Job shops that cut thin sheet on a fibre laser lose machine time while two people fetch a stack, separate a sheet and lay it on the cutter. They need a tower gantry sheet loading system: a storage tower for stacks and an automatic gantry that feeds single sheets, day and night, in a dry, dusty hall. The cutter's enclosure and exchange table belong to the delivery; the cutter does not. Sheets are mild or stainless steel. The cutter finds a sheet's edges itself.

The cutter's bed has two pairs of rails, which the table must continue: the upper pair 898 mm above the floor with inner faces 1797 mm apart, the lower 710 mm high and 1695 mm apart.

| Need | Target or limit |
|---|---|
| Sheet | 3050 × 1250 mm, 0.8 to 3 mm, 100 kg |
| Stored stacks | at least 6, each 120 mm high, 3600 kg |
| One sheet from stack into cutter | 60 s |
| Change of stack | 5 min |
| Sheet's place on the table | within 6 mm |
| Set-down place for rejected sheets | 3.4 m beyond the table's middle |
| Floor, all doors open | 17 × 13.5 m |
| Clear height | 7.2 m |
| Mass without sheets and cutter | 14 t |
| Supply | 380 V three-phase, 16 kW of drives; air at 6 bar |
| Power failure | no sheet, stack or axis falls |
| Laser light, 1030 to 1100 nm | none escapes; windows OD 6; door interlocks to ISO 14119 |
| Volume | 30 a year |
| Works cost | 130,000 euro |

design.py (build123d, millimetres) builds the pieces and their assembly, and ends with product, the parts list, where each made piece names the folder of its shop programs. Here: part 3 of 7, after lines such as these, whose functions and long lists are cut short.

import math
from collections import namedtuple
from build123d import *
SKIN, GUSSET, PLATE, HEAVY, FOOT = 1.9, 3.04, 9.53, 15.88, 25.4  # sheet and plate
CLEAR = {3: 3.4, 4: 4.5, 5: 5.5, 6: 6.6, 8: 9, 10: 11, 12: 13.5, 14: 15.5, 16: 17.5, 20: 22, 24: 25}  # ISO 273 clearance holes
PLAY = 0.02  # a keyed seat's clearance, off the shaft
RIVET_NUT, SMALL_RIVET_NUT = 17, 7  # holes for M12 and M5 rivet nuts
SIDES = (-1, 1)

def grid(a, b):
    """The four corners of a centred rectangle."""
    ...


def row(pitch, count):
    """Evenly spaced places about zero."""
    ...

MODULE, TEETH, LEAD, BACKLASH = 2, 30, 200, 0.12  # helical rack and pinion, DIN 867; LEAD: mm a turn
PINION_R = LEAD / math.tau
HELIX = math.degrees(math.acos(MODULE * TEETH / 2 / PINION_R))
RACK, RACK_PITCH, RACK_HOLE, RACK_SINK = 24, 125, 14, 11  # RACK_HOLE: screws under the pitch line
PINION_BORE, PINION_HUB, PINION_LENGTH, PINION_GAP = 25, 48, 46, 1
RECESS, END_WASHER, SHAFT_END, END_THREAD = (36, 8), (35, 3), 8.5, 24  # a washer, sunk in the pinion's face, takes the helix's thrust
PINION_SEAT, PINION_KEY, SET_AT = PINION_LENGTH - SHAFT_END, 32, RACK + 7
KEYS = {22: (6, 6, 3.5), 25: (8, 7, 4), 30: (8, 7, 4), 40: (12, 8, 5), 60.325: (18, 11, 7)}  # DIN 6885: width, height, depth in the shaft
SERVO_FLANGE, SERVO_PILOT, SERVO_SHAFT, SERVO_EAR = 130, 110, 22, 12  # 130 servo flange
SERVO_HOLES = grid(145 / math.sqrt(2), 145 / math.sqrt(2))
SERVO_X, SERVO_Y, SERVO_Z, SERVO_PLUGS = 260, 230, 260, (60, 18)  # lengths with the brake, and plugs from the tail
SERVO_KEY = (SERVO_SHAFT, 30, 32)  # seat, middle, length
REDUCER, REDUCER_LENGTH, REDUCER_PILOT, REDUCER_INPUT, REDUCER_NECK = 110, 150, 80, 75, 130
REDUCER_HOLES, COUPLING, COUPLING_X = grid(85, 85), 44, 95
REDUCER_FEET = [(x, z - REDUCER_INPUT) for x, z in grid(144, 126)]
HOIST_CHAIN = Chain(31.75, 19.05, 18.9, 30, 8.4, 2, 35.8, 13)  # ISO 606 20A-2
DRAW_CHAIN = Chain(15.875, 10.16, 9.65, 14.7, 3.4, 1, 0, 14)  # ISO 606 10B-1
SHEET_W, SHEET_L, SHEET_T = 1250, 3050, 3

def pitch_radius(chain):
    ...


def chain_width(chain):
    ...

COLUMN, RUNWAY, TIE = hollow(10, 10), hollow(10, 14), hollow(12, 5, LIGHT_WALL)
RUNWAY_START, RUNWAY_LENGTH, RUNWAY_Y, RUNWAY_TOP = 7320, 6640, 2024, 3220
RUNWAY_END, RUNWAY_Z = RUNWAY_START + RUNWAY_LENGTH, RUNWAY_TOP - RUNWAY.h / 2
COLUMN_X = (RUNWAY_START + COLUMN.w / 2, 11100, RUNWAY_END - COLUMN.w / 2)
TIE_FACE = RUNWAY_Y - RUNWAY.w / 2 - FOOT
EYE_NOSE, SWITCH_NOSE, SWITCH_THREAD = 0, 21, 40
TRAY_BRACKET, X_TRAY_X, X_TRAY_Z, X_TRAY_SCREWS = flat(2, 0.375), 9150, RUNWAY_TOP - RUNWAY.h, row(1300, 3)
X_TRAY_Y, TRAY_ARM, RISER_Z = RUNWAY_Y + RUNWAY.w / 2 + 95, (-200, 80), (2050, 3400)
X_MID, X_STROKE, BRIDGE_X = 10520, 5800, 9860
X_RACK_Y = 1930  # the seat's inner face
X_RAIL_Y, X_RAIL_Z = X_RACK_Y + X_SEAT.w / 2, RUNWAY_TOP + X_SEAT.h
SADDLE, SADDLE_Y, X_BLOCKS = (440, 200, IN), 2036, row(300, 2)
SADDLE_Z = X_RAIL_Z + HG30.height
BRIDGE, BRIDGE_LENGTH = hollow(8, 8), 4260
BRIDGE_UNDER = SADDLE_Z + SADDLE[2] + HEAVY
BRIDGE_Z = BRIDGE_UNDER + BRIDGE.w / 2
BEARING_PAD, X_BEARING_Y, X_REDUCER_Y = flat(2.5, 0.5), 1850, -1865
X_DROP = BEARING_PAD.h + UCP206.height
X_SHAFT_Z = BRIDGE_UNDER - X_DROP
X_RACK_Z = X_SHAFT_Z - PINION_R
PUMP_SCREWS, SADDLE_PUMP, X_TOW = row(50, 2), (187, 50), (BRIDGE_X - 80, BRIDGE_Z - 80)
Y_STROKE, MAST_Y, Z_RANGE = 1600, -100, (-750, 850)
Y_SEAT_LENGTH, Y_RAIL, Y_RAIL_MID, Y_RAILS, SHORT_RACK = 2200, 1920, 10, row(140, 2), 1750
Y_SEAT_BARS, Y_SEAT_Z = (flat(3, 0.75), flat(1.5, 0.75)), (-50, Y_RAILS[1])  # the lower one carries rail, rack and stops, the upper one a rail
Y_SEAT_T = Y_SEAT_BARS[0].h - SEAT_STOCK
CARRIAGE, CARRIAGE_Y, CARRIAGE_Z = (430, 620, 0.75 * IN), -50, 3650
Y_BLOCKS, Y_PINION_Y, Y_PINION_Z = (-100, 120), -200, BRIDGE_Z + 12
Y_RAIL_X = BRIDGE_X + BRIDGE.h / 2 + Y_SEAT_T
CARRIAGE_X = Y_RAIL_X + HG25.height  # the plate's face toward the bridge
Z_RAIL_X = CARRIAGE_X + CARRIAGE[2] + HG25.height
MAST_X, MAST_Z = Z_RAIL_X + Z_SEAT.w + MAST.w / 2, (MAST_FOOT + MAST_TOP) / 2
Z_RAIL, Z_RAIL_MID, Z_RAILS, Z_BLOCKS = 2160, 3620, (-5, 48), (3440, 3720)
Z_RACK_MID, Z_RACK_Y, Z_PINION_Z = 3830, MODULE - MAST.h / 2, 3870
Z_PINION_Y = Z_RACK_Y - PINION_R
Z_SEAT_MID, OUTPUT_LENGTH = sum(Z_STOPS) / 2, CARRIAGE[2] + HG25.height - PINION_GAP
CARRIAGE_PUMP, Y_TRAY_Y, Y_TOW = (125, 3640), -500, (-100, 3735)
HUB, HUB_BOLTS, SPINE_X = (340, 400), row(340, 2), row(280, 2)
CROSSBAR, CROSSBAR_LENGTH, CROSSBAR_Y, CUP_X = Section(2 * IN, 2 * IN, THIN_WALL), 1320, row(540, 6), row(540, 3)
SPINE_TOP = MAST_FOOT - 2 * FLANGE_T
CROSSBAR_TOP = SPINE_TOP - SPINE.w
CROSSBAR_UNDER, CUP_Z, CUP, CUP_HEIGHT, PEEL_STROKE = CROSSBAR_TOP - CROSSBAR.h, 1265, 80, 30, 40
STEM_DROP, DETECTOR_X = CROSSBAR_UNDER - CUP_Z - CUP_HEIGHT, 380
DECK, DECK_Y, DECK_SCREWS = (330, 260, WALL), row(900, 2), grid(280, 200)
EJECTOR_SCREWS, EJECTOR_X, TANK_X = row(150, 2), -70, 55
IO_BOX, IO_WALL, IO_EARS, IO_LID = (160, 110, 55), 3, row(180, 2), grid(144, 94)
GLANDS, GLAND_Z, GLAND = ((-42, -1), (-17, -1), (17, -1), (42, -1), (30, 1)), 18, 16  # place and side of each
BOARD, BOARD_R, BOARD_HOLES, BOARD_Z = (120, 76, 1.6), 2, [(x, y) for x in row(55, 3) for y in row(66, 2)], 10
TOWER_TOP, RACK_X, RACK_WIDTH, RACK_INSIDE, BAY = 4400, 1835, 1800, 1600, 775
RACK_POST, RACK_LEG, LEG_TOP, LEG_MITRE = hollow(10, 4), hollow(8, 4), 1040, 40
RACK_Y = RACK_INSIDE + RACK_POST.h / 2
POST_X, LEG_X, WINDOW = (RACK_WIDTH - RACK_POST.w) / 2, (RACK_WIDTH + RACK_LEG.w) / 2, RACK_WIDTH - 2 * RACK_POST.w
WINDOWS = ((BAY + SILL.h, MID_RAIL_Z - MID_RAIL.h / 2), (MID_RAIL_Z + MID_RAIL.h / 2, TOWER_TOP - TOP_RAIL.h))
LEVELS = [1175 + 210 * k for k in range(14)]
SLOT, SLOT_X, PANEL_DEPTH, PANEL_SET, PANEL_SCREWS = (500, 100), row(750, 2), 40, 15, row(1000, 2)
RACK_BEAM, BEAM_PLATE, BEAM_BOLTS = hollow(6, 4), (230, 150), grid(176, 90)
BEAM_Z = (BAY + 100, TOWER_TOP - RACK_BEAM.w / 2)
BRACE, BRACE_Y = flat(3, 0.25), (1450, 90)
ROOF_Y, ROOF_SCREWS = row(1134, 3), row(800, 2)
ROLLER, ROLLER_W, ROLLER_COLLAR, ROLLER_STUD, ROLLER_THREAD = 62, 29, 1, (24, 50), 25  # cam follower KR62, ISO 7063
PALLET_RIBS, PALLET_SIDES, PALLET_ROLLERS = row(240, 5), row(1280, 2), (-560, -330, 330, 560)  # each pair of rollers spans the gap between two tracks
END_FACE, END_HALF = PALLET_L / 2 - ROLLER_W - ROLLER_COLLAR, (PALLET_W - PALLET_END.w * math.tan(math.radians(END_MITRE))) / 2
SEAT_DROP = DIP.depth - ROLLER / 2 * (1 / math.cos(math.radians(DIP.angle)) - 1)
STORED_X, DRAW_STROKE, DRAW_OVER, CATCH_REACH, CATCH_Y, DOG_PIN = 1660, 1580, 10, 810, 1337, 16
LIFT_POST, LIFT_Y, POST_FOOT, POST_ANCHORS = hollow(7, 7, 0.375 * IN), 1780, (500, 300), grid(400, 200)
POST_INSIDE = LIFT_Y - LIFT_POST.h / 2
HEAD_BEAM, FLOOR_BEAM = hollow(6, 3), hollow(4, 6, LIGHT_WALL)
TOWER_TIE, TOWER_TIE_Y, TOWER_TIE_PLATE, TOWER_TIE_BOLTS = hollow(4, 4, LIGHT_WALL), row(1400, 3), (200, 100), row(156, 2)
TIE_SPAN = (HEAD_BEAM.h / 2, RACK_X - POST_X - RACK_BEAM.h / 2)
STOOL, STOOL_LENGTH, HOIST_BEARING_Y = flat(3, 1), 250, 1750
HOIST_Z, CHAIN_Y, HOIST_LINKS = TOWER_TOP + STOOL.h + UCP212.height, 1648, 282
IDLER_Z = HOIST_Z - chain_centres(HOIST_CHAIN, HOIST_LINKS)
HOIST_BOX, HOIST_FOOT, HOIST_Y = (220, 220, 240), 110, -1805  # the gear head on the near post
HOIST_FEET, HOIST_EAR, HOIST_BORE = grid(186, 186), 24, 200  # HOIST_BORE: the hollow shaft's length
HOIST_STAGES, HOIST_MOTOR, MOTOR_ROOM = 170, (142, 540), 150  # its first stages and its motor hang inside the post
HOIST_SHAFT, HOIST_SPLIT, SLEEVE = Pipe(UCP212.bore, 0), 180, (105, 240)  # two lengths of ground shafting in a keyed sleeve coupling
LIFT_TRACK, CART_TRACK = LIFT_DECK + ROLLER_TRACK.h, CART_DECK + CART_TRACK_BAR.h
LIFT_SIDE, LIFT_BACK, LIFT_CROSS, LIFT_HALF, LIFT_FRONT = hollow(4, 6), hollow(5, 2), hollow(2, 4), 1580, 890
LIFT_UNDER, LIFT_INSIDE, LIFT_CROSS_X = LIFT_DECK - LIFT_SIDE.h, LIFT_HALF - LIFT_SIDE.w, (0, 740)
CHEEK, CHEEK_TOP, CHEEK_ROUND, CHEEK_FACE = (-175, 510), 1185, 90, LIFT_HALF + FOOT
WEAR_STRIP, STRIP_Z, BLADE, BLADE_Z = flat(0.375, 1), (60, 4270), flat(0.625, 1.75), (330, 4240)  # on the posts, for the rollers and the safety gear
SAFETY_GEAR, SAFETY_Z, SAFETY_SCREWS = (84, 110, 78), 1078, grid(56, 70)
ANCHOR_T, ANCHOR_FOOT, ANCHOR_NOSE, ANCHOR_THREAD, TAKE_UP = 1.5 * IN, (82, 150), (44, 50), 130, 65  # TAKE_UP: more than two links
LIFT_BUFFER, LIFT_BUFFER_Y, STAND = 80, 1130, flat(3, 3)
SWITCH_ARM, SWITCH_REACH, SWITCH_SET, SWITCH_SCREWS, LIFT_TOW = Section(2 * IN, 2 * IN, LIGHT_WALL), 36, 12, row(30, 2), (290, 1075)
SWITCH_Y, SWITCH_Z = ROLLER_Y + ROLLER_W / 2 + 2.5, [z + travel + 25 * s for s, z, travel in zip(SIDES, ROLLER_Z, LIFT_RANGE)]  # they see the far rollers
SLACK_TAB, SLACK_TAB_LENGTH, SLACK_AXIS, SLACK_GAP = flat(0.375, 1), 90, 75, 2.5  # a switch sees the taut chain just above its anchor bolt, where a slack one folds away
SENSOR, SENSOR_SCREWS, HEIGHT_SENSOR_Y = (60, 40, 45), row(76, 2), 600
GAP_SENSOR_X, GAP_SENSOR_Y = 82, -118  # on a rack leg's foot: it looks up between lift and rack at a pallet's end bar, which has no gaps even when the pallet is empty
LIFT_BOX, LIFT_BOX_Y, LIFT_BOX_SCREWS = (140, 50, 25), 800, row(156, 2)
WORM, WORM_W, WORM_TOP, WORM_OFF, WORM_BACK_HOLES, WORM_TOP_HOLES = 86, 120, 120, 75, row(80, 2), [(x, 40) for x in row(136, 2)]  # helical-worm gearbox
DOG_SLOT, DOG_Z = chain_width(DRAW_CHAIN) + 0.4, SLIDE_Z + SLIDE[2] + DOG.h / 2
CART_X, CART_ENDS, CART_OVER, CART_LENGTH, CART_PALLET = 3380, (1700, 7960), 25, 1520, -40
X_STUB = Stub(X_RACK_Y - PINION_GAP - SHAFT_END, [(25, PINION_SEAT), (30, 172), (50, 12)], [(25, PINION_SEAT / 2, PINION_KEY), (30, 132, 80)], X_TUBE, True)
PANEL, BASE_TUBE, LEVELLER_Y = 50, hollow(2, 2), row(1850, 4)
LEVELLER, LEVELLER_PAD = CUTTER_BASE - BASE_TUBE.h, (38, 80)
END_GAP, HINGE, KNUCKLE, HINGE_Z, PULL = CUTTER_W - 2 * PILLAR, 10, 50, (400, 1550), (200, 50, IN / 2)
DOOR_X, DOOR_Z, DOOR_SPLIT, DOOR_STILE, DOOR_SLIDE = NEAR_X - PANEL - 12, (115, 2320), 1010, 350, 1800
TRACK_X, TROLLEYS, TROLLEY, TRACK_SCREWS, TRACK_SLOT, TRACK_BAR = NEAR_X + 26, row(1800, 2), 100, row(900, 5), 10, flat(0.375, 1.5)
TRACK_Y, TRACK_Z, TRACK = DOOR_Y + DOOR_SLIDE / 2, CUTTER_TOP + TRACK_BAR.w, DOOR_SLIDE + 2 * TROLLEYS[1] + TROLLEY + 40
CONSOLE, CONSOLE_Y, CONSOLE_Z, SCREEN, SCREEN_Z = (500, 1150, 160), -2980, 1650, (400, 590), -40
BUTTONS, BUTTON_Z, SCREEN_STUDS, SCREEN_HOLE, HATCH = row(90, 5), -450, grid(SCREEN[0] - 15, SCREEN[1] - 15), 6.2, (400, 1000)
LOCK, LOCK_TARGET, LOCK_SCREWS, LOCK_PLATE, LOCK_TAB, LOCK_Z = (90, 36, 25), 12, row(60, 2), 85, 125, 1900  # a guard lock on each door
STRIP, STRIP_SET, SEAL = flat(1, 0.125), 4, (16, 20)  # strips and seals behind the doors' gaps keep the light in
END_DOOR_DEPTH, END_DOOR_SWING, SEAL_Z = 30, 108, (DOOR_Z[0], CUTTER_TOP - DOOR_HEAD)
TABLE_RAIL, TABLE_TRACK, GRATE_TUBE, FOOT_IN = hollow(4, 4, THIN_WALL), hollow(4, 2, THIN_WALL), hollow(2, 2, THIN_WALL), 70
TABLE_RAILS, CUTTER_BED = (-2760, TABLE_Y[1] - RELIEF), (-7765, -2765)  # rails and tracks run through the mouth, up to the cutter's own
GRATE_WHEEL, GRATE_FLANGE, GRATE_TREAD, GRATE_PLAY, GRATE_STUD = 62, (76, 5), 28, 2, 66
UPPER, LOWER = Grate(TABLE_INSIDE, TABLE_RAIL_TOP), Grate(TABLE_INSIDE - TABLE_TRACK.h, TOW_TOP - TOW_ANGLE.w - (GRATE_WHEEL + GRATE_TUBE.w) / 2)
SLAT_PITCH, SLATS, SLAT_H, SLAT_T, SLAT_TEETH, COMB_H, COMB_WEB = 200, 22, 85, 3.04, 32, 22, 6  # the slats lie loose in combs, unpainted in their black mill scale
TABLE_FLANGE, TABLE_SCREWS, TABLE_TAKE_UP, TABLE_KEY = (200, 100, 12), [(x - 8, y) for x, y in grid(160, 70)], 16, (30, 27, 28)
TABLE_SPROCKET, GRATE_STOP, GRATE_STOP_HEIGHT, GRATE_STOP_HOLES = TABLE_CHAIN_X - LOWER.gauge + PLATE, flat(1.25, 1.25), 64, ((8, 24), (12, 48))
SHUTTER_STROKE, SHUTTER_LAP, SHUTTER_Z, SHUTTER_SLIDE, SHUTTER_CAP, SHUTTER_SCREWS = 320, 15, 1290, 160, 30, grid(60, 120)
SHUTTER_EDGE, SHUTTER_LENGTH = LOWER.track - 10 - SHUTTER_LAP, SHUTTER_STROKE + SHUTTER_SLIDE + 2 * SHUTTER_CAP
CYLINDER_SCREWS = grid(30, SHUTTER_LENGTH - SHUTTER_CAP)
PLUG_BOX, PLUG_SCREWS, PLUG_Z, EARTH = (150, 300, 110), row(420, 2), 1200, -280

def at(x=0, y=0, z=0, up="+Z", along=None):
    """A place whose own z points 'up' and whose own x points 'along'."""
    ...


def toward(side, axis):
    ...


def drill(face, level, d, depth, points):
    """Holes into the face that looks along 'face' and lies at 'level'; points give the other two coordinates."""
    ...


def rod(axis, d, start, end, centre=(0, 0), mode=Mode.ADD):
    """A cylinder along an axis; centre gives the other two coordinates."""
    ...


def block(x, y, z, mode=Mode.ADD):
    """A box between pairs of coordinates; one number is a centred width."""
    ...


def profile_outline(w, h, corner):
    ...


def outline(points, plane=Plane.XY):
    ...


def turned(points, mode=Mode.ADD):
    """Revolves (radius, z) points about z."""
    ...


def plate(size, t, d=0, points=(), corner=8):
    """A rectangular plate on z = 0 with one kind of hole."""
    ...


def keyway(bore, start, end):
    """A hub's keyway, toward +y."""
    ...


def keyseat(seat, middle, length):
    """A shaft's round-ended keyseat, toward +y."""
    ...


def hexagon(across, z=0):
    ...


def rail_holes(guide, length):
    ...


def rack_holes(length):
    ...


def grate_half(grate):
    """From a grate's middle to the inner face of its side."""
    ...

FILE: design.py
def slat(grate):
    half = grate_half(grate) - 1
    step, seat = 2 * half / SLAT_TEETH, GRATE_TUBE.w + COMB_WEB
    teeth = [(half - (k + f) * step, SLAT_H - drop) for k in range(SLAT_TEETH) for f, drop in ((0, 16), (0.45, 0), (0.55, 0))]
    ear = [(half, 6), (half, seat), (half + 40, seat), (half + 40, SLAT_H - 8), (half + 15, SLAT_H - 8)]
    with BuildPart() as p:
        with BuildSketch():
            Polygon(*ear, *teeth[1:], *[(-x, y) for x, y in reversed(ear)], align=None)
        extrude(amount=SLAT_T)
    return p.part


def make_slat():
    return slat(UPPER)


def make_lower_slat():
    return slat(LOWER)


# ================================================================ bought: fasteners
CAP_HEADS = {3: (5.5, 2.5), 4: (7, 3), 5: (8.5, 4), 6: (10, 5), 8: (13, 6), 10: (16, 8), 12: (18, 10), 16: (24, 14), 24: (36, 19)}  # ISO 4762: head, key
HEX_HEADS = {5: (8, 3.5), 6: (10, 4), 8: (13, 5.3), 10: (16, 6.4), 12: (18, 7.5), 14: (21, 8.8), 16: (24, 10), 20: (30, 12.5), 24: (36, 15)}  # ISO 4017: across flats, height
BUTTON_HEADS = {5: (9.5, 2.75, 3), 8: (14, 4.4, 5)}  # ISO 7380: head, height, key

WASHERS = {12: (13, 24, 2.5), 14: (15, 28, 2.5), 16: (17, 30, 3)}  # ISO 7089: bore, outside, thickness


def cap_screw(d, length):
    head, key = CAP_HEADS[d]
    with BuildPart() as p:
        rod("Z", d, -length, 0)
        rod("Z", head, 0, d)
        extrude(hexagon(key, d), -0.55 * d, mode=Mode.SUBTRACT)
    return p.part


def hex_bolt(d, length):
    with BuildPart() as p:
        rod("Z", d, -length, 0)
        extrude(hexagon(HEX_HEADS[d][0]), HEX_HEADS[d][1])
    return p.part


def button_screw(d, length):
    head, height, key = BUTTON_HEADS[d]
    with BuildPart() as p:
        turned([(0, -length), (d / 2, -length), (d / 2, 0), (head / 2, 0), (head / 2, 0.15 * height), (0.45 * head, 0.4 * height), (0.22 * head, height), (0, height)])
        extrude(hexagon(key, height), -0.6 * height, mode=Mode.SUBTRACT)
    return p.part


def ring(bore, outside, t):
    with BuildPart() as p:
        rod("Z", outside, 0, t)
        drill("+Z", t, bore, t, [(0, 0)])
    return p.part


def sunk_screw(d, length):
    with BuildPart() as p:
        turned([(0, 0), (1.12 * d, 0), (d / 2, -0.62 * d), (d / 2, -length), (0, -length)])
        extrude(hexagon(d - 2), -0.4 * d, mode=Mode.SUBTRACT)
    return p.part


def set_screw(d, length):
    with BuildPart() as p:
        rod("Z", d, -length, 0)
        extrude(hexagon(d / 2), -d / 2, mode=Mode.SUBTRACT)
    return p.part


def nut(d, height):
    with BuildPart() as p:
        extrude(hexagon(HEX_HEADS[d][0]), height)
        drill("+Z", height, d, height, [(0, 0)])
    return p.part


def make_rivet_nut():
    """Flush with the wall at z = 0; the bulge behind the wall is left out"""
    with BuildPart() as p:
        turned([(6.2, 0), (RIVET_NUT / 2, 0), (RIVET_NUT / 2, -22), (6, -22), (6, -9), (6.2, -9)])
    return p.part


def make_small_rivet_nut():
    with BuildPart() as p:
        turned([(2.6, 0), (SMALL_RIVET_NUT / 2, 0), (SMALL_RIVET_NUT / 2, -13), (2.5, -13), (2.5, -6), (2.6, -6)])
    return p.part


def tube_plug(w, h, wall, corner=0, depth=14):
    """Its shank reaches into the tube along -z and grips there; its ribs are left out"""
    with BuildPart() as p:
        for inset, height, mode in ((0, 3, Mode.ADD), (wall - PLAY, -depth, Mode.ADD), (wall + 2.5, -depth, Mode.SUBTRACT)):
            extrude(profile_outline(w - 2 * inset, h - 2 * inset, corner - inset), height, mode=mode)
    return p.part


def make_tube_insert():
    """It grips in a crossbar's end along -z and takes a bumper's stud; its ribs are left out"""
    with BuildPart() as p:
        add(tube_plug(CROSSBAR.w, CROSSBAR.h, CROSSBAR.wall, depth=30))
        rod("Z", 24, -24, 0)
        drill("+Z", 3, 12, 27, [(0, 0)])
    return p.part


def dowel(d, length):
    with BuildPart() as p:
        turned([(0, 0), (0.4 * d, 0), (d / 2, d / 10), (d / 2, length - d / 10), (0.4 * d, length), (0, length)])
    return p.part


def anchor(d, grip):
    """What stands above the floor of a wedge anchor with its washer and nut."""
    with BuildPart() as p:
        rod("Z", d, -grip, 1.3 * d)
        rod("Z", 1.85 * d, 0, 3)
        extrude(hexagon(HEX_HEADS[d][0], 3), 0.8 * d)
    return p.part


def key(seat, length):
    """It lies in the keyseat of a shaft along z."""
    w, h, depth = KEYS[seat]
    with BuildPart() as p:
        with BuildSketch(Plane((0, seat / 2 - depth, 0), x_dir=(0, 0, 1), z_dir=(0, 1, 0))):
            SlotOverall(length, w)
        extrude(amount=h)
    return p.part


def buffer(d, height, thread, stud):
    with BuildPart() as p:
        rod("Z", d, 0, height)
        rod("Z", thread, -stud, 0)
    return p.part


def barrel_switch(nose):
    """An M12 switch with a moulded lead; its face looks along +z."""
    with BuildPart() as p:
        rod("Z", 12, -SWITCH_THREAD, nose)
        rod("Z", 10, -50, -SWITCH_THREAD)
    return p.part


def lock_nut(d, across):
    with BuildPart() as p:
        extrude(hexagon(across), 4)
        drill("+Z", 4, d, 4, [(0, 0)])
    return p.part


def make_gland():
    with BuildPart() as p:
        rod("Z", 16, -9, 0)
        extrude(hexagon(20), 5)
        rod("Z", 19, 5, 24)
        rod("Z", 8.2, -9, 24, mode=Mode.SUBTRACT)
    return p.part


def make_earth_lug():
    with BuildPart() as p:
        rod("Z", 13, 0, 1.5)
        block((0, 14), 8, (0, 1.5))
        rod("X", 8, 12, 26, (0, 4))
        drill("+Z", 1.5, CLEAR[6], 1.5, [(0, 0)])
    return p.part


def make_leveller():
    with BuildPart() as p:
        turned([(0, 0), (60, 0), (60, 10), (20, 28), (8, 28), (8, LEVELLER + 30), (0, LEVELLER + 30)])
    return p.part


# ================================================================ bought: guides, racks and servo drives
def rail_outline(g, play=0):
    half = [(g.w / 2 + play, 0), (g.w / 2 + play, 0.3 * g.h + play), (g.w / 2 - 3 + play, 0.42 * g.h + play), (g.w / 2 - 3 + play, 0.6 * g.h - play),
            (g.w / 2 + play, 0.72 * g.h - play), (g.w / 2 + play, g.h + play)]
    return outline(half + [(-y, z) for y, z in reversed(half)], Plane.YZ)


def guide_rail(g, length):
    holes = [(x, 0) for x in rail_holes(g, length)]
    with BuildPart() as p:
        extrude(rail_outline(g), length / 2, both=True)
        drill("+Z", g.h, CLEAR[g.screw], g.h, holes)
        drill("+Z", g.h, g.bore, g.sink, holes)
    return p.part


def guide_block(g):
    """Its origin is the rail's."""
    with BuildPart() as p:
        block(g.block_l - 24, g.block_w, (6, g.height))
        block(g.block_l, g.block_w - 2, (6, g.height - 2))
        extrude(rail_outline(g, 0.03), g.block_l, both=True, mode=Mode.SUBTRACT)
        drill("+Z", g.height, g.screw, 1.6 * g.screw, g.holes)
    return p.part


def gear_rack(length):
    """Its pitch line is x, with a gap at the middle; the teeth point along +y and the side z = 0 lies on the seat."""
    pitch, lean = LEAD / TEETH, math.tan(math.radians(HELIX))
    flank, half, count = math.tan(math.radians(20)) / math.cos(math.radians(HELIX)), (pitch - BACKLASH) / 4, int(length / pitch / 2)
    root, shift = -1.25 * MODULE, -lean * (RACK / 2 + PINION_GAP)
    teeth = [(shift + (k + 0.5) * pitch + s * (half - y * flank), y) for k in range(-count, count) for s, y in ((-1, root), (-1, MODULE), (1, MODULE), (1, root))]
    ends = [(shift + count * pitch, root), (shift + count * pitch, MODULE - RACK), (shift - count * pitch, MODULE - RACK), (shift - count * pitch, root)]
    holes = [(x, -RACK_HOLE) for x in rack_holes(length)]
    with BuildPart() as p:
        add(Solid.extrude(Face(Wire.make_polygon(teeth + ends)), (lean * RACK, 0, RACK)))
        drill("+Z", RACK, CLEAR[6], RACK, holes)
        drill("+Z", RACK, 11, RACK_SINK, holes)
    return p.part


def servo_case(length):
    """Its flange lies on z = 0 and its shaft points along +z; brake and encoder sit in the tail."""
    with BuildPart() as p:
        with BuildSketch() as flange:
            RectangleRounded(SERVO_FLANGE, SERVO_FLANGE, 8)
        extrude(amount=-SERVO_EAR)
        with BuildSketch() as stack:
            Rectangle(SERVO_FLANGE - 2, SERVO_FLANGE - 2)
            chamfer(stack.vertices(), 40)
        extrude(amount=-length + 35)
        rod("Z", 96, -length, 0)
        rod("Z", SERVO_PILOT - 0.04, 0, 5)
        for z in SERVO_PLUGS:
            rod("X", 26, 0, SERVO_FLANGE / 2 + 22, (0, z - length))
        rod("Z", 25.06, -length + 12, 5, mode=Mode.SUBTRACT)
        rod("Z", 62, -length + 70, -28, mode=Mode.SUBTRACT)
        drill("+Z", 0, CLEAR[8], SERVO_EAR, SERVO_HOLES)
    return p.part


def servo_rotor(length):
    with BuildPart() as p:
        rod("Z", 25, -length + 14, 5)
        rod("Z", 61, -length + 70.05, -28.05)
        rod("Z", SERVO_SHAFT, 5, 50)
        keyseat(*SERVO_KEY)
    return p.part


def reducer_case(footed):
    """The output leaves along +z from the face z = 0; the servo's flange looks along +x."""
    axis = (0, -REDUCER_INPUT)
    with BuildPart() as p:
        with BuildSketch():
            RectangleRounded(REDUCER, REDUCER, 6)
        extrude(amount=-REDUCER_LENGTH)
        rod("X", 80, 0, REDUCER_NECK, axis)
        block((REDUCER_NECK - 16, REDUCER_NECK), SERVO_FLANGE, (-REDUCER_INPUT - SERVO_FLANGE / 2, -REDUCER_INPUT + SERVO_FLANGE / 2))
        if footed:
            block(170, (X_DROP - 12, X_DROP), (-REDUCER_LENGTH, 0))
            drill("+Y", X_DROP, CLEAR[6], 12, REDUCER_FEET)
        else:
            rod("Z", REDUCER_PILOT - 0.04, 0, 8)
            drill("+Z", 0, 8, 16, REDUCER_HOLES)
        rod("Z", 45.06, -REDUCER_LENGTH + 10 * (not footed), 8, mode=Mode.SUBTRACT)
        rod("Z", 92, -112, -38, mode=Mode.SUBTRACT)
        rod("X", 30.06, 0, REDUCER_NECK, axis, Mode.SUBTRACT)
        rod("X", 50, 70, REDUCER_NECK, axis, Mode.SUBTRACT)
        drill("+X", REDUCER_NECK, SERVO_PILOT, 6, [axis])
        drill("-Z", -REDUCER_INPUT - 40, 8, 20, [(COUPLING_X, 0)])
        drill("+X", REDUCER_NECK, 8, 16, [(y, z - REDUCER_INPUT) for y, z in SERVO_HOLES])
    return p.part


def make_reducer_input():
    axis = (0, -REDUCER_INPUT)
    with BuildPart() as p:
        rod("X", 30, 26, 72, axis)
        rod("X", 38, 26, 40, axis)
        rod("X", COUPLING, 70.05, REDUCER_NECK - 8, axis)
        rod("X", SERVO_SHAFT + PLAY, REDUCER_NECK - 52, REDUCER_NECK, axis, Mode.SUBTRACT)
        with Locations(at(REDUCER_NECK, 0, -REDUCER_INPUT, "-X", "-Z")):
            keyway(SERVO_SHAFT, 0, 52)
        drill("-Z", -REDUCER_INPUT - COUPLING / 2, 6, COUPLING / 2, [(COUPLING_X, 0)])
    return p.part


def reducer_output(footed):
    with BuildPart() as p:
        rod("Z", 45, -REDUCER_LENGTH + 12 * (not footed), 8 * (not footed))
        rod("Z", 88, -REDUCER_INPUT + 20, -38.05)
        rod("Z", 50, -111.95, -40)
        if footed:
            rod("Z", 30, -REDUCER_LENGTH, 0, mode=Mode.SUBTRACT)
            keyway(30, -REDUCER_LENGTH, 0)
        else:
            rod("Z", 32, 0, OUTPUT_LENGTH - PINION_LENGTH)
            rod("Z", PINION_BORE - PLAY, 0, OUTPUT_LENGTH - SHAFT_END)
            keyseat(PINION_BORE, OUTPUT_LENGTH - SHAFT_END - PINION_SEAT / 2, PINION_KEY)
            drill("+Z", OUTPUT_LENGTH - SHAFT_END, 8, END_THREAD, [(0, 0)])
    return p.part


def make_grease_pump():
    with BuildPart() as p:
        block(66, 36, (0, 8))
        block(34, 36, (0, 45))
        rod("Z", 34, 45, 60)
        rod("Z", 64, 60, 190)
        drill("+Z", 8, CLEAR[6], 8, [(x, 0) for x in PUMP_SCREWS])
    return p.part


def make_wall_pump():
    """The same lubricator with its distributor, on a wall bracket."""
    with BuildPart() as p:
        block(70, 40, (0, 8))
        block(34, (-60, 40), (0, 50))
        rod("Y", 64, 40, 190, (0, 36))
        drill("+Z", 8, CLEAR[6], 8, [(x, 0) for x in PUMP_SCREWS])
    return p.part


# ================================================================ bought: bearings, chains and gearmotors
def pillow_block(h):
    """Its shaft lies along y through the origin; its foot is below."""
    with BuildPart() as p:
        block(h.length, h.width, (-h.height, h.base - h.height))
        rod("Y", 1.94 * h.height, -0.35 * h.width, 0.35 * h.width)
        rod("Y", 1.5 * h.bore + 0.06, -h.width, h.width, mode=Mode.SUBTRACT)
        rod("Y", 1.7 * h.bore + 0.06, -8.03, 8.03, mode=Mode.SUBTRACT)
        drill("+Z", h.base - h.height, CLEAR[h.bolt], h.base, [(x, 0) for x in row(h.span, 2)])
    return p.part


def pillow_grub(h):
    """Where the set screw of the inner ring bears on the shaft."""
    return at(0, 0.35 * h.width + 0.75 * h.grub, h.bore / 2)


def flange_grub(h):
    return at(0, h.bore / 2, 0.875 * h.height, "+Y")


def pillow_insert(h):
    with BuildPart() as p:
        rod("Y", 1.5 * h.bore, -0.35 * h.width, 0.35 * h.width + 1.5 * h.grub)
        rod("Y", 1.7 * h.bore, -8, 8)
        rod("Y", h.bore, -h.width, h.width, mode=Mode.SUBTRACT)
        with Locations(pillow_grub(h)):
            Cylinder(h.grub / 2, h.bore, mode=Mode.SUBTRACT)
    return p.part


def flange_unit(h):
    """It stands on z = 0, its two bolts along x."""
    with BuildPart() as p:
        with BuildSketch():
            Ellipse(h.length / 2 + 2, h.width / 2)
        extrude(amount=h.base)
        rod("Z", h.width - 4, 0, 0.75 * h.height)
        rod("Z", 1.45 * h.bore + 0.06, 0, h.height, mode=Mode.SUBTRACT)
        rod("Z", 1.7 * h.bore + 0.06, 9.97, 24.03, mode=Mode.SUBTRACT)
        drill("+Z", h.base, CLEAR[h.bolt], h.base, [(x, 0) for x in row(h.span, 2)])
    return p.part


def flange_insert(h):
    with BuildPart() as p:
        rod("Z", 1.45 * h.bore, 3, h.height)
        rod("Z", 1.7 * h.bore, 10, 24)
        rod("Z", h.bore, 0, h.height, mode=Mode.SUBTRACT)
        with Locations(flange_grub(h)):
            Cylinder(h.grub / 2, h.bore, mode=Mode.SUBTRACT)
    return p.part


def sprocket_teeth(c):
    """A tooth stands over the keyway, so that two wheels fitted face to face are in step."""
    r = pitch_radius(c)
    with BuildSketch() as teeth:
        Circle(r + 0.28 * c.pitch)
        with PolarLocations(r + c.roller / 2, c.teeth, 90 + 180 / c.teeth):
            SlotCenterToCenter(c.roller, c.roller * 1.08, mode=Mode.SUBTRACT)
    return teeth.sketch


def chain_wheel(c):
    """Teeth, and the shoulder on which the link plates lie, about z."""
    for z in row(c.spacing, c.strands):
        extrude(Pos(0, 0, z) * sprocket_teeth(c), 0.45 * c.inner, both=True)
    rod("Z", 2 * pitch_radius(c) - c.plate, -chain_width(c) / 2, chain_width(c) / 2)


HOIST_HUB, DRAW_HUB = (98, 50, 10), (50, 14, 6)  # diameter, length, set screw


def sprocket(c, bore, hub):
    end = chain_width(c) / 2 + hub[1]
    with BuildPart() as p:
        chain_wheel(c)
        rod("Z", hub[0], 0, end)
        rod("Z", bore, -end, end, mode=Mode.SUBTRACT)
        keyway(bore, -end, end)
        drill("+X", hub[0] / 2, hub[2], hub[0] / 2, [(0, end - hub[1] / 2)])
    return p.part


def idler(c, bolt):
    with BuildPart() as p:
        chain_wheel(c)
        rod("Z", 2 * bolt + 0.06, -50, 50, mode=Mode.SUBTRACT)
        rod("Z", 2.6 * bolt + 0.06, -4.03, 4.03, mode=Mode.SUBTRACT)
    return p.part


def idler_sleeve(c, bolt, reach):
    """The inner ring of an idler's bearing, with its spacer toward -z."""
    with BuildPart() as p:
        rod("Z", 2 * bolt, -reach, chain_width(c) / 2 + 3)
        rod("Z", 2.6 * bolt, -4, 4)
        rod("Z", CLEAR[bolt], -reach, 60, mode=Mode.SUBTRACT)
    return p.part


def make_hoist_coupling():
    d, length = SLEEVE
    with BuildPart() as p:
        Cylinder(d / 2, length)
        Hole(HOIST_SHAFT.d / 2)
        keyway(HOIST_SHAFT.d, -length, length)
        drill("+X", d / 2, 10, d / 2, [(0, z) for z in row(length / 2, 2)])
    return p.part


def roller_chain(c, centres, pulling, slot=0):
    """A loop at rest, round wheels at the origin and at x = centres. The link plates are drawn as bands, and the strands that pull
    are left open along the way of their anchors or pins"""
    r, half = pitch_radius(c), chain_width(c) / 2
    rollers = [(centres / 2 + x, s * r) for s in SIDES if s not in pulling for x in row(c.pitch, int((centres - 2 * r) / c.pitch))]
    with BuildPart() as p:
        for z in (-half, half - c.link):
            with BuildSketch(Plane.XY.offset(z)):
                with Locations((centres / 2, 0)):
                    SlotCenterToCenter(centres, 2 * r + c.plate)
                    SlotCenterToCenter(centres, 2 * r - c.plate, mode=Mode.SUBTRACT)
                if slot:
                    with Locations(*[(centres / 2, s * r) for s in pulling]):
                        SlotCenterToCenter(centres + slot, slot, mode=Mode.SUBTRACT)
            extrude(amount=c.link)
        for x, way in ((-r, -1), (centres + r, 1)):
            block((x + way * 0.3 * c.pitch, x + way * 0.45 * c.plate), c.roller / 2, 2 * half)
        if rollers:
            with Locations(*rollers):
                Cylinder(c.roller / 2, 2 * half - c.link)
    return p.part


def make_anchor_bolt():
    """Its tip is at the origin; the chain's last link is pinned in the comb at its head."""
    c = HOIST_CHAIN
    with BuildPart() as p:
        rod("Z", 20, 0, ANCHOR_THREAD)
        block(c.plate, c.spacing + c.inner - 0.6, (ANCHOR_THREAD, ANCHOR_THREAD + 12))
        block(c.plate, 2 * c.link - 7, (ANCHOR_THREAD, ANCHOR_THREAD + 45))
        rod("Y", c.roller / 2, -c.spacing / 2 - c.link, c.spacing / 2 + c.link, (0, ANCHOR_THREAD + 30))
    return p.part


def make_safety_gear():
    """It stands on z = 0 and the blade runs along y between its wedges, which are not drawn"""
    w, h, d = SAFETY_GEAR
    with BuildPart() as p:
        block(w, h, (0, d))
        block(BLADE.w + 6, h, (POST_INSIDE - BLADE.h - CHEEK_FACE - 4, d), Mode.SUBTRACT)
        drill("-Z", 0, 12, 26, SAFETY_SCREWS)
    return p.part


def eared_box(size, screws):
    """A small device on z = 0, between two ears for M5 screws."""
    length, width, height = size
    with BuildPart() as p:
        block(length, width, (0, height))
        block(2 * screws[1] + 14, 20, (0, 4))
        drill("+Z", 4, CLEAR[5], 4, [(x, 0) for x in screws])
    return p.part


def motor_body(axis, d, start, length, centre):
    """A braked induction motor: finned frame, then the cowl over brake, fan and encoder."""
    for k in range(6):
        rod(axis, d, start + length * (0.05 + 0.09 * k), start + length * (0.11 + 0.09 * k), centre)
    rod(axis, d - 16, start, start + length, centre)
    rod(axis, d, start + 0.62 * length, start + length - 12, centre)


def make_hoist_case():
    """Its hollow shaft lies along y through the origin and is capped toward -y; first stages, motor, brake and fan hang from its foot."""
    (width, depth, height), (frame, length), centre = HOIST_BOX, HOIST_MOTOR, (0, -LIFT_Y - HOIST_Y)
    with BuildPart() as p:
        with BuildSketch(Plane.XY.offset(-HOIST_FOOT)):
            RectangleRounded(width, depth, 8)
        extrude(amount=HOIST_EAR)
        with BuildSketch(Plane.XY.offset(-HOIST_FOOT)):
            Rectangle(width, depth)
            with Locations(*grid(width, depth)):
                RectangleRounded(60, 60, 12, mode=Mode.SUBTRACT)
        extrude(amount=height)
        chamfer(p.edges().group_by(Axis.Z)[-1], 8)
        rod("Y", 130, -depth / 2 - 5, 0)
        rod("Z", frame - 2, -HOIST_FOOT - HOIST_STAGES, -HOIST_FOOT, centre)
        with BuildSketch(Plane.XY.offset(-HOIST_FOOT - HOIST_STAGES)) as stack:
            with Locations(centre):
                Rectangle(frame, frame)
            chamfer(stack.vertices(), 25)
        extrude(amount=-length)
        rod("Y", 85.06, -HOIST_BORE / 2 - 3, depth / 2, mode=Mode.SUBTRACT)
        rod("Y", 190.06, -HOIST_BORE / 5 - 0.03, HOIST_BORE / 5 + 0.03, mode=Mode.SUBTRACT)
        drill("-Z", -HOIST_FOOT, CLEAR[12], HOIST_EAR, HOIST_FEET)
    return p.part


def hollow_output(bore, outside, wheel, length):
    with BuildPart() as p:
        rod("Z", outside, -length / 2, length / 2)
        rod("Z", wheel, -length / 5, length / 5)
        rod("Z", bore, -length, length, mode=Mode.SUBTRACT)
        keyway(bore, -length, length)
    return p.part


def make_worm_case():
    """Its hollow shaft lies along y through the origin; the motor lies above it, toward +x."""
    with BuildPart() as p:
        block(2 * WORM, WORM_W, (-WORM, WORM_TOP))
        motor_body("X", 156, WORM, 340, (0, WORM_OFF))
        block((WORM + 50, WORM + 150), (0, 110), (WORM_OFF - 45, WORM_OFF + 45))
        rod("Y", 50.06, -WORM_W, WORM_W, mode=Mode.SUBTRACT)
        rod("Y", 120.06, -WORM_W / 5 - 0.03, WORM_W / 5 + 0.03, mode=Mode.SUBTRACT)
        drill("+Z", WORM_TOP, 10, 20, WORM_TOP_HOLES)
        drill("-X", -WORM, 10, 20, [(y, 0) for y in WORM_BACK_HOLES])
    return p.part


def make_table_case():
    """Its slotted flange lies on z = 0, the shaft leaves along +z, and the motor lies toward +y."""
    length, width, t = TABLE_FLANGE
    with BuildPart() as p:
        block(length, width, (-t, 0))
        block(120, (-55, 90), (-132, 0))
        motor_body("Y", 140, 90, 320, (0, -76))
        block((0, 110), (150, 240), (-116, -36))
        with BuildSketch():
            with Locations(*[(x + TABLE_TAKE_UP / 2, y) for x, y in TABLE_SCREWS]):
                SlotCenterToCenter(TABLE_TAKE_UP, CLEAR[8])
        extrude(amount=-t, mode=Mode.SUBTRACT)
        rod("Z", 40.06, -122, 0, mode=Mode.SUBTRACT)
        rod("Z", 96.06, -90.03, -53.97, mode=Mode.SUBTRACT)
    return p.part


def make_table_output():
    with BuildPart() as p:
        rod("Z", 40, -120, TABLE_SPROCKET - chain_width(DRAW_CHAIN) / 2)
        rod("Z", 96, -90, -54)
        rod("Z", TABLE_KEY[0] - PLAY, 0, 44)
        keyseat(*TABLE_KEY)
    return p.part


def make_grate_wheel():
    flange, width = GRATE_FLANGE
    with BuildPart() as p:
        rod("Z", 12, -GRATE_STUD, 0)
        rod("Z", 34, 0, GRATE_PLAY)
        rod("Z", flange, GRATE_PLAY, GRATE_PLAY + width)
        rod("Z", GRATE_WHEEL, GRATE_PLAY, GRATE_PLAY + width + GRATE_TREAD)
        extrude(hexagon(8, GRATE_PLAY + width + GRATE_TREAD), -8, mode=Mode.SUBTRACT)
    return p.part


def make_cam_follower():
    stud, length = ROLLER_STUD
    with BuildPart() as p:
        rod("Z", stud, -length, ROLLER_THREAD - length)
        rod("Z", stud - PLAY, ROLLER_THREAD - length, 0)
        rod("Z", 44, 0, ROLLER_COLLAR)
        rod("Z", ROLLER, ROLLER_COLLAR, ROLLER_COLLAR + ROLLER_W)
        extrude(hexagon(14, ROLLER_COLLAR + ROLLER_W), -10, mode=Mode.SUBTRACT)
    return p.part


# ================================================================ bought: vacuum, controls and fittings
G14, PEEL_BORE = 13.157, 32  # G1/4 thread


def make_cup():
    with BuildPart() as p:
        turned([(3, 0), (3, -12), (CUP / 2 - 14, -CUP_HEIGHT + 8), (CUP / 2 - 3, -CUP_HEIGHT), (CUP / 2, -CUP_HEIGHT), (CUP / 2, -CUP_HEIGHT + 2), (CUP / 2 - 12, -14), (13, -10), (13, 0)])
        drill("+Z", 0, G14, 10, [(0, 0)])
    return p.part


def make_spring_stem():
    """z = 0 bears under the crossbar."""
    with BuildPart() as p:
        rod("Z", 20, 0, CROSSBAR.h + 16)
        extrude(hexagon(30), -8)
        rod("Z", 20, -STEM_DROP + 8, -8)
        extrude(hexagon(22, -STEM_DROP), 8)
        rod("Z", G14, -STEM_DROP - 9, -STEM_DROP)
        rod("Z", 12, 0, CROSSBAR.h + 45)
        rod("Z", 6, -STEM_DROP - 9, CROSSBAR.h + 45, mode=Mode.SUBTRACT)
    return p.part


def make_peel_barrel():
    """z = 0 bears on the crossbar; the hollow rod passes through both ends."""
    with BuildPart() as p:
        rod("Z", 40, 0, PEEL_STROKE + 42)
        rod("Z", 20, -CROSSBAR.h - 13, 0)
        rod("Z", 14.06, -100, 100, mode=Mode.SUBTRACT)
        rod("Z", PEEL_BORE + 0.06, 15, PEEL_STROKE + 27, mode=Mode.SUBTRACT)
    return p.part


def make_peel_rod():
    tip = -CROSSBAR.h - STEM_DROP
    with BuildPart() as p:
        rod("Z", 14, tip, PEEL_STROKE + 55)
        rod("Z", PEEL_BORE, 15, 27)
        extrude(hexagon(15, tip), 8)
        rod("Z", G14, tip - 9, tip)
        rod("Z", 6, tip - 9, PEEL_STROKE + 55, mode=Mode.SUBTRACT)
    return p.part


def make_ejector():
    with BuildPart() as p:
        block(40, 170, (0, 6))
        block(60, 126, (0, 62))
        block(44, (-55, 25), (62, 84))
        rod("Z", 30, 62, 90, (0, 44))
        drill("+Z", 6, CLEAR[5], 6, [(0, y) for y in EJECTOR_SCREWS])
    return p.part


def make_tank():
    with BuildPart() as p:
        rod("Y", 110, -62, 62, (0, 60))
        fillet(p.edges(), 25)
        block(40, 170, (0, 6))
        rod("Y", 100, -40, 40, (0, 60), Mode.SUBTRACT)
        drill("+Z", 6, CLEAR[5], 6, [(0, y) for y in EJECTOR_SCREWS])
    return p.part


def make_sheet_detector():
    """z = 0 bears on the crossbar; its head lies on the sheet and gives with the cups."""
    face = CUP_Z - CROSSBAR_TOP
    with BuildPart() as p:
        rod("Z", 20, -CROSSBAR.h - 30, 40)
        rod("Z", 12, face, 0)
        rod("Z", 20, face, face + 30)
        extrude(hexagon(30), 8)
    return p.part


def make_io_box():
    w, d, h = IO_BOX
    with BuildPart() as p:
        block(w, d, (0, h))
        block(w + 40, 30, (0, 4))
        block(w - 2 * IO_WALL, d - 2 * IO_WALL, (IO_WALL, h), Mode.SUBTRACT)
        for x, y in IO_LID:
            rod("Z", 12, 0, h, (x, y))
        for x, y in BOARD_HOLES:
            rod("Z", 7, 0, BOARD_Z, (x, y))
        drill("+Z", h, 4, 14, IO_LID)
        drill("+Z", BOARD_Z, 3, 8, BOARD_HOLES)
        drill("+Z", 4, CLEAR[5], 4, [(x, 0) for x in IO_EARS])
        for x, side in GLANDS:
            rod("Y", 20, *sorted((side * d / 2, side * (d / 2 + GLAND))), (x, GLAND_Z))
            drill(toward(side, "Y"), side * (d / 2 + GLAND), 11, GLAND + IO_WALL, [(x, GLAND_Z)])
    return p.part


def make_io_lid():
    return plate(IO_BOX[:2], IO_WALL, CLEAR[4], IO_LID, 2)


def make_plug_box():
    """Its back lies on z = 0 and its own y points up: power, signal and air plugs below, a 22 mm hole in the front above."""
    w, h, d = PLUG_BOX
    with BuildPart() as p:
        block(w, h, (0, d))
        block(40, 2 * PLUG_SCREWS[1] + 20, (0, 4))
        for x in row(48, 3):
            block((x - 18, x + 18), (-h / 2 - 45, -h / 2), (35, 95))
        drill("+Z", 4, CLEAR[6], 4, [(0, y) for y in PLUG_SCREWS])
        drill("+Z", d, 22, 30, [(0, 60)])
    return p.part


def button(d, height):
    with BuildPart() as p:
        rod("Z", 22, -28, 0)
        rod("Z", 29, 0, 6)
        rod("Z", d, 6, height)
    return p.part


def make_button_nut():
    with BuildPart() as p:
        extrude(hexagon(27), 6)
        drill("+Z", 6, 22, 6, [(0, 0)])
    return p.part


def make_screen():
    with BuildPart() as p:
        block(*SCREEN, (0, 8))
        block(SCREEN[0] - 30.4, SCREEN[1] - 30.4, (-50, 0))
        for stud in SCREEN_STUDS:
            rod("Z", 5, -12, 0, stud)
    return p.part


def make_door_track():
    with BuildPart() as p:
        block(20, TRACK, (0, 14))
        block(28, TRACK, (14, 22))
        for side in SIDES:
            block(28, (side * TRACK / 2, side * (TRACK / 2 - 20)), (0, 36))
        for width, depth in ((CLEAR[6], 22), (11, 10)):
            with BuildSketch(Plane.XY.offset(22)):
                with Locations(*[(0, y) for y in TRACK_SCREWS]):
                    SlotCenterToCenter(TRACK_SLOT, width, rotation=90)
            extrude(amount=-depth, mode=Mode.SUBTRACT)
    return p.part


def make_trolley():
    top = DOOR_Z[1] - TRACK_Z
    with BuildPart() as p:
        block(44, TROLLEY, (6, top))
        block(20.2, TROLLEY, (0, 14), Mode.SUBTRACT)
        block(28.2, TROLLEY, (13.9, 22.03), Mode.SUBTRACT)
        drill("+Z", top, 8, 16, [(0, y) for y in row(60, 2)])
    return p.part


def make_hinge_pin():
    """The half on the jamb, which lies toward -x."""
    with BuildPart() as p:
        rod("Z", 16, -50, 0)
        block((-HINGE, 0), 10, (-50, 0))
        rod("Z", 9, 0, 52)
        rod("Z", 14, 50.1, 54)
    return p.part


def make_hinge_socket():
    """The half on the door, which lies toward +y."""
    with BuildPart() as p:
        rod("Z", 16, 0, KNUCKLE)
        block((-4, 6), (0, HINGE), (0, KNUCKLE))
        block((-4, 30), (HINGE - 3, HINGE), (0, KNUCKLE))
        rod("Z", 9.08, 0, KNUCKLE, mode=Mode.SUBTRACT)
    return p.part


def guard_lock(height):
    """The lock or its coded target, screwed on from behind."""
    with BuildPart() as p:
        block(*LOCK[:2], (0, height))
        drill("-Z", 0, 5, min(height, 14), [(x, 0) for x in LOCK_SCREWS])
    return p.part


def make_door_seal():
    with BuildPart() as p:
        block((-SEAL[0], 0), SEAL[1], SEAL_Z)
    return p.part


def make_shutter_cylinder():
    """It lies on z = 0, along y."""
    with BuildPart() as p:
        block(44, SHUTTER_LENGTH, (0, 20))
        block(52, SHUTTER_LENGTH, (20, 36))
        for side in SIDES:
            block(52, (side * SHUTTER_LENGTH / 2, side * (SHUTTER_LENGTH / 2 - SHUTTER_CAP)), (0, 48))
        drill("-Z", 0, 6, 14, CYLINDER_SCREWS)
    return p.part


def make_shutter_slide():
    top = PANEL + 1
    with BuildPart() as p:
        block(80, SHUTTER_SLIDE, (8, top))
        block(44.2, SHUTTER_SLIDE, (0, 20), Mode.SUBTRACT)
        block(52.06, SHUTTER_SLIDE, (19.97, 36.03), Mode.SUBTRACT)
        drill("+Z", top, 6, 12, SHUTTER_SCREWS)
    return p.part


def make_cutter():
    """The cutting machine inside the enclosure, which the cell only feeds; its bed continues the table's rails"""
    half = (CUTTER_BED[1] - CUTTER_BED[0]) / 2
    with BuildPart() as p:
        block(2500, 2 * half, (0, UPPER.track))
        block(2 * LOWER.gauge, (150 - half, half), (150, UPPER.track), Mode.SUBTRACT)
        block(2 * UPPER.gauge, (150 - half, half), (LOWER.track, UPPER.track), Mode.SUBTRACT)
        for side in SIDES:
            block((side * 1050, side * 1250), (-870, -570), (UPPER.track, 1500))
        block(2500, (-870, -570), (1300, 1560))
        block((-950, -720), (-1120, -870), (1020, 1900))
    return p.part


def sheets(height):
    with BuildPart() as p:
        block(SHEET_W, SHEET_L, (0, height))
    return p.part


# ================================================================ assembly
Copy = namedtuple("Copy", "name piece body place shape")
COPIES = []


def put(piece, shape, places, body="frame"):
    """Places copies of a piece, and notes each one's name and body for the product's description."""
    first = sum(c.piece == piece for c in COPIES) + 1
    COPIES.extend(Copy(f"{piece}-{first + k}", piece, body, place, shape) for k, place in enumerate(places))
    return [Part(shape.wrapped.Moved(place.wrapped)) for place in places]


def on(units, points, z=0, up="+Z"):
    """A pattern of places on each unit."""
    return [unit * at(x, y, z, up) for unit in units for x, y in points]


def along(values):
    return [(v, 0) for v in values]


def across(values):
    return [(0, v) for v in values]


def ends(x, z, stubs):
    """Places of a cross shaft's two stubs, near and far: own z points inward and the keys lie upward."""
    return [at(x, s * stub.end, z, toward(-s, "Y"), toward(s, "X")) for s, stub in zip(SIDES, stubs)]


def keyed(stub_place, stub, k):
    return stub_place * Pos(0, 0, stub.keys[k][1])


def pinched(hub, seat, z, length):
    """A set screw's place in a hub, its tip on the shaft."""
    return hub * at((seat - PLAY) / 2 + length, 0, z, "+X")


def straddle(link):
    """Places of the two cheeks at a chain's link, whose own z lies along the pins and whose own y points up."""
    return [link * at(0, 0, s * DOG_SLOT / 2, toward(s, "Z"), toward(s, "X")) for s in SIDES]


def wall(x, y0, y1, z0, z1, inward):
    """A side panel's place between its edges."""
    return at(x, (y0 + y1) / 2, (z0 + z1) / 2, inward, "+Y" if inward == "+X" else "-Y")


def end_wall(x, y, z0, z1, inward):
    return at(x, y, (z0 + z1) / 2, inward, "-X" if inward == "+Y" else "+X")


if __name__ == "__main__":
    # gantry frame
    columns = [at(x, s * RUNWAY_Y) for s in SIDES for x in COLUMN_X]
    wired = columns[4]
    tie_faces = [at(x, s * TIE_FACE, RUNWAY_Z - 12, toward(-s, "Y")) for x in (COLUMN_X[0], COLUMN_X[2]) for s in SIDES]
    seats = [at(X_MID, s * X_RAIL_Y, X_RAIL_Z, along=toward(-s, "X")) for s in SIDES]
    x_racks = [at(X_MID, s * X_RACK_Y, X_RACK_Z, toward(-s, "Y"), toward(s, "X")) for s in SIDES]
    x_blocks = [at(BRIDGE_X + x, s * X_RAIL_Y, X_RAIL_Z) for s in SIDES for x in X_BLOCKS]
    saddles = [at(BRIDGE_X, s * SADDLE_Y, SADDLE_Z, along=toward(s, "X")) for s in SIDES]
    runway_tray = at(X_TRAY_X, X_TRAY_Y, X_TRAY_Z)
    plug_boxes = [at(COLUMN_X[1], RUNWAY_Y + COLUMN.h / 2, PLUG_Z, "+Y", "-X"), at(0, LIFT_Y + LIFT_POST.h / 2, PLUG_Z, "+Y", "-X")]
    risers = [at(COLUMN_X[1], RUNWAY_Y + COLUMN.h / 2, RISER_Z[0], "+Y", "+Z")] + [at(0, LIFT_Y + LIFT_POST.h / 2, z, "+Y", "+Z") for z in RISER_Z]
    # bridge and X drive
    x_stubs = ends(BRIDGE_X, X_SHAFT_Z, [X_STUB] * 2)
    x_pinions = on(x_stubs, [(0, 0)], -SHAFT_END)
    x_reducer = at(BRIDGE_X, X_REDUCER_Y, X_SHAFT_Z, "-Y")
    x_bearing = at(BRIDGE_X, X_BEARING_Y, X_SHAFT_Z, "-Z")
    bridge_tray = at(BRIDGE_X, Y_TRAY_Y, BRIDGE_UNDER + BRIDGE.w, along="+Y")
    saddle_pump = saddles[0] * at(-SADDLE_PUMP[0], SADDLE_PUMP[1], SADDLE[2], along="+Y")

    y_seats = [at(Y_RAIL_X - Y_SEAT_T / 2, CARRIAGE_Y, BRIDGE_Z + z) for z in Y_SEAT_Z]
    y_rails = [at(Y_RAIL_X, Y_RAIL_MID, BRIDGE_Z + z, "+X") for z in Y_RAILS]
    y_rack = at(Y_RAIL_X, Y_PINION_Y, Y_PINION_Z - PINION_R, "+X")
    # carriage and mast
    y_blocks = [at(Y_RAIL_X, MAST_Y + y, BRIDGE_Z + z, "+X") for z in Y_RAILS for y in Y_BLOCKS]
    z_blocks = [at(Z_RAIL_X, MAST_Y + y, z, "-X", "+Z") for y in Z_RAILS for z in Z_BLOCKS]
    z_rails = [at(Z_RAIL_X, MAST_Y + y, Z_RAIL_MID, "-X", "+Z") for y in Z_RAILS]
    z_rack = at(Z_RAIL_X, MAST_Y + Z_RACK_Y, Z_RACK_MID, "-X", "-Z")
    y_reducer = at(CARRIAGE_X + CARRIAGE[2], MAST_Y + Y_PINION_Y, Y_PINION_Z, "-X", "+Z")
    z_reducer = at(CARRIAGE_X, MAST_Y + Z_PINION_Y, Z_PINION_Z, "+X", "+Y")
    y_pinion = at(Y_RAIL_X + PINION_GAP, MAST_Y + Y_PINION_Y, Y_PINION_Z, "+X")
    z_pinion = at(Z_RAIL_X - PINION_GAP, MAST_Y + Z_PINION_Y, Z_PINION_Z, "-X", "-Z")
    y_output, z_output = (p * at(0, 0, OUTPUT_LENGTH, "-Z", "-X") for p in (y_pinion, z_pinion))
    x_servo, y_servo, z_servo = (r * at(REDUCER_NECK, 0, -REDUCER_INPUT, "-X", "-Z") for r in (x_reducer, y_reducer, z_reducer))
    wall_pump = at(CARRIAGE_X + CARRIAGE[2], MAST_Y + CARRIAGE_PUMP[0], CARRIAGE_PUMP[1], "+X")
    # vacuum frame
    mast = at(MAST_X, MAST_Y)
    cups = [mast * Pos(x, y) for x in CUP_X for y in CROSSBAR_Y]
    peel, detector = cups[-1], mast * Pos(DETECTOR_X, CROSSBAR_Y[-1])
    decks = [mast * Pos(0, y, SPINE_TOP) for y in DECK_Y]
    io_box = decks[1] * Pos(0, 0, DECK[2])
    frame_bolts = [(x, y) for x in SPINE_X for y in CROSSBAR_Y]
    hub_bolts = [(x, y) for x in SPINE_X for y in HUB_BOLTS]
    bar_ends = [mast * at(s * CROSSBAR_LENGTH / 2, y, CROSSBAR_TOP - CROSSBAR.h / 2, toward(s, "X")) for y in CROSSBAR_Y for s in SIDES]
    # rack: an end frame's inner side is its own +y
    frames = [at(RACK_X, s * RACK_Y, along=toward(-s, "X")) for s in SIDES]
    legs = [f * at(s * LEG_X, along=toward(s, "X")) for f in frames for s in SIDES]
    leg_feet = [f * at(s * LEG_X, along="-X") for f in frames for s in SIDES]
    runners = [f * at(0, RACK_POST.h / 2, z, "-Z", "-X") for f in frames for z in LEVELS]
    slotted = [[f * at(0, PANEL_SET - RACK_POST.h / 2, sum(w) / 2, "+Y", "-X") for f in frames] for w in WINDOWS]
    beams = [at(RACK_X + s * POST_X, 0, z) for s, z in ((-1, BEAM_Z[1]), (1, BEAM_Z[1]), (1, BEAM_Z[0]))]
    beam_plates = [b * at(0, s * RACK_INSIDE, 0, toward(-s, "Y")) for b in beams for s in SIDES]
    brace_slope = math.degrees(math.atan2(BEAM_Z[1] - BEAM_Z[0], BRACE_Y[0] - BRACE_Y[1]))
    braces = [at(RACK_X + POST_X + RACK_BEAM.h / 2 + BRACE.h / 2, s * sum(BRACE_Y) / 2, sum(BEAM_Z) / 2, "+X") * Rot(0, 0, -s * brace_slope) for s in SIDES]
    roofs = [at(RACK_X, y, TOWER_TOP) for y in ROOF_Y]
    stored = [at(STORED_X, 0, z - SEAT_DROP) for z in LEVELS[::2]]
    drawn, carted = at(STORED_X - DRAW_STROKE, 0, LIFT_TRACK), at(CART_X + CART_PALLET, 0, CART_TRACK)
    pallet_rollers = [at(x, s * END_FACE, ROLLER / 2, toward(s, "Y")) for s in SIDES for x in PALLET_ROLLERS]
    pallets = (("frame", stored), ("pallet", [drawn]))
    # lift
    tie_plates = [at(x, y, TOWER_TOP - TOWER_TIE.h / 2, way) for y in TOWER_TIE_Y for x, way in zip(TIE_SPAN, ("+X", "-X"))]
    hoist_shaft, hoist_case = at(0, 0, HOIST_Z, "+Y", "-X"), at(0, HOIST_Y, HOIST_Z)
    hoist_bearings = [at(0, y, HOIST_Z) for y in (*TOWER_TIE_Y, HOIST_BEARING_Y)]
    hoist_sprockets = [at(0, s * CHAIN_Y, HOIST_Z, toward(-s, "Y"), toward(s, "X")) for s in SIDES]
    hoist_idlers = [at(0, s * CHAIN_Y, IDLER_Z, toward(-s, "Y")) for s in SIDES]
    stands = [at(0, s * LIFT_BUFFER_Y, FOOT + FLOOR_BEAM.w) for s in SIDES]
    buffer_pads = [at(0, s * (LIFT_HALF + FOOT / 2), TOWER_TOP - HEAD_BEAM.w, "-Z") for s in SIDES]
    switch_arms = [at(LIFT_POST.w / 2, SWITCH_Y + SWITCH_SET, z) for z in SWITCH_Z]
    slack_tabs = [at(pitch_radius(HOIST_CHAIN), s * (LIFT_HALF + FOOT / 2), CHEEK_TOP, along=toward(s, "Y")) for s in SIDES]
    slack_switches = [at(pitch_radius(HOIST_CHAIN), s * (CHAIN_Y - chain_width(HOIST_CHAIN) / 2 - SLACK_GAP - SWITCH_NOSE), CHEEK_TOP + SLACK_AXIS, toward(s, "Y")) for s in SIDES]
    sensors = [at(0, HEIGHT_SENSOR_Y, FOOT + FLOOR_BEAM.w, along="+Y"), leg_feet[-1] * at(GAP_SENSOR_X, GAP_SENSOR_Y, HEAVY, along="-X")]
    lift_box = at(0, LIFT_BOX_Y, LIFT_UNDER + LIFT_CROSS.w, along="+Y")
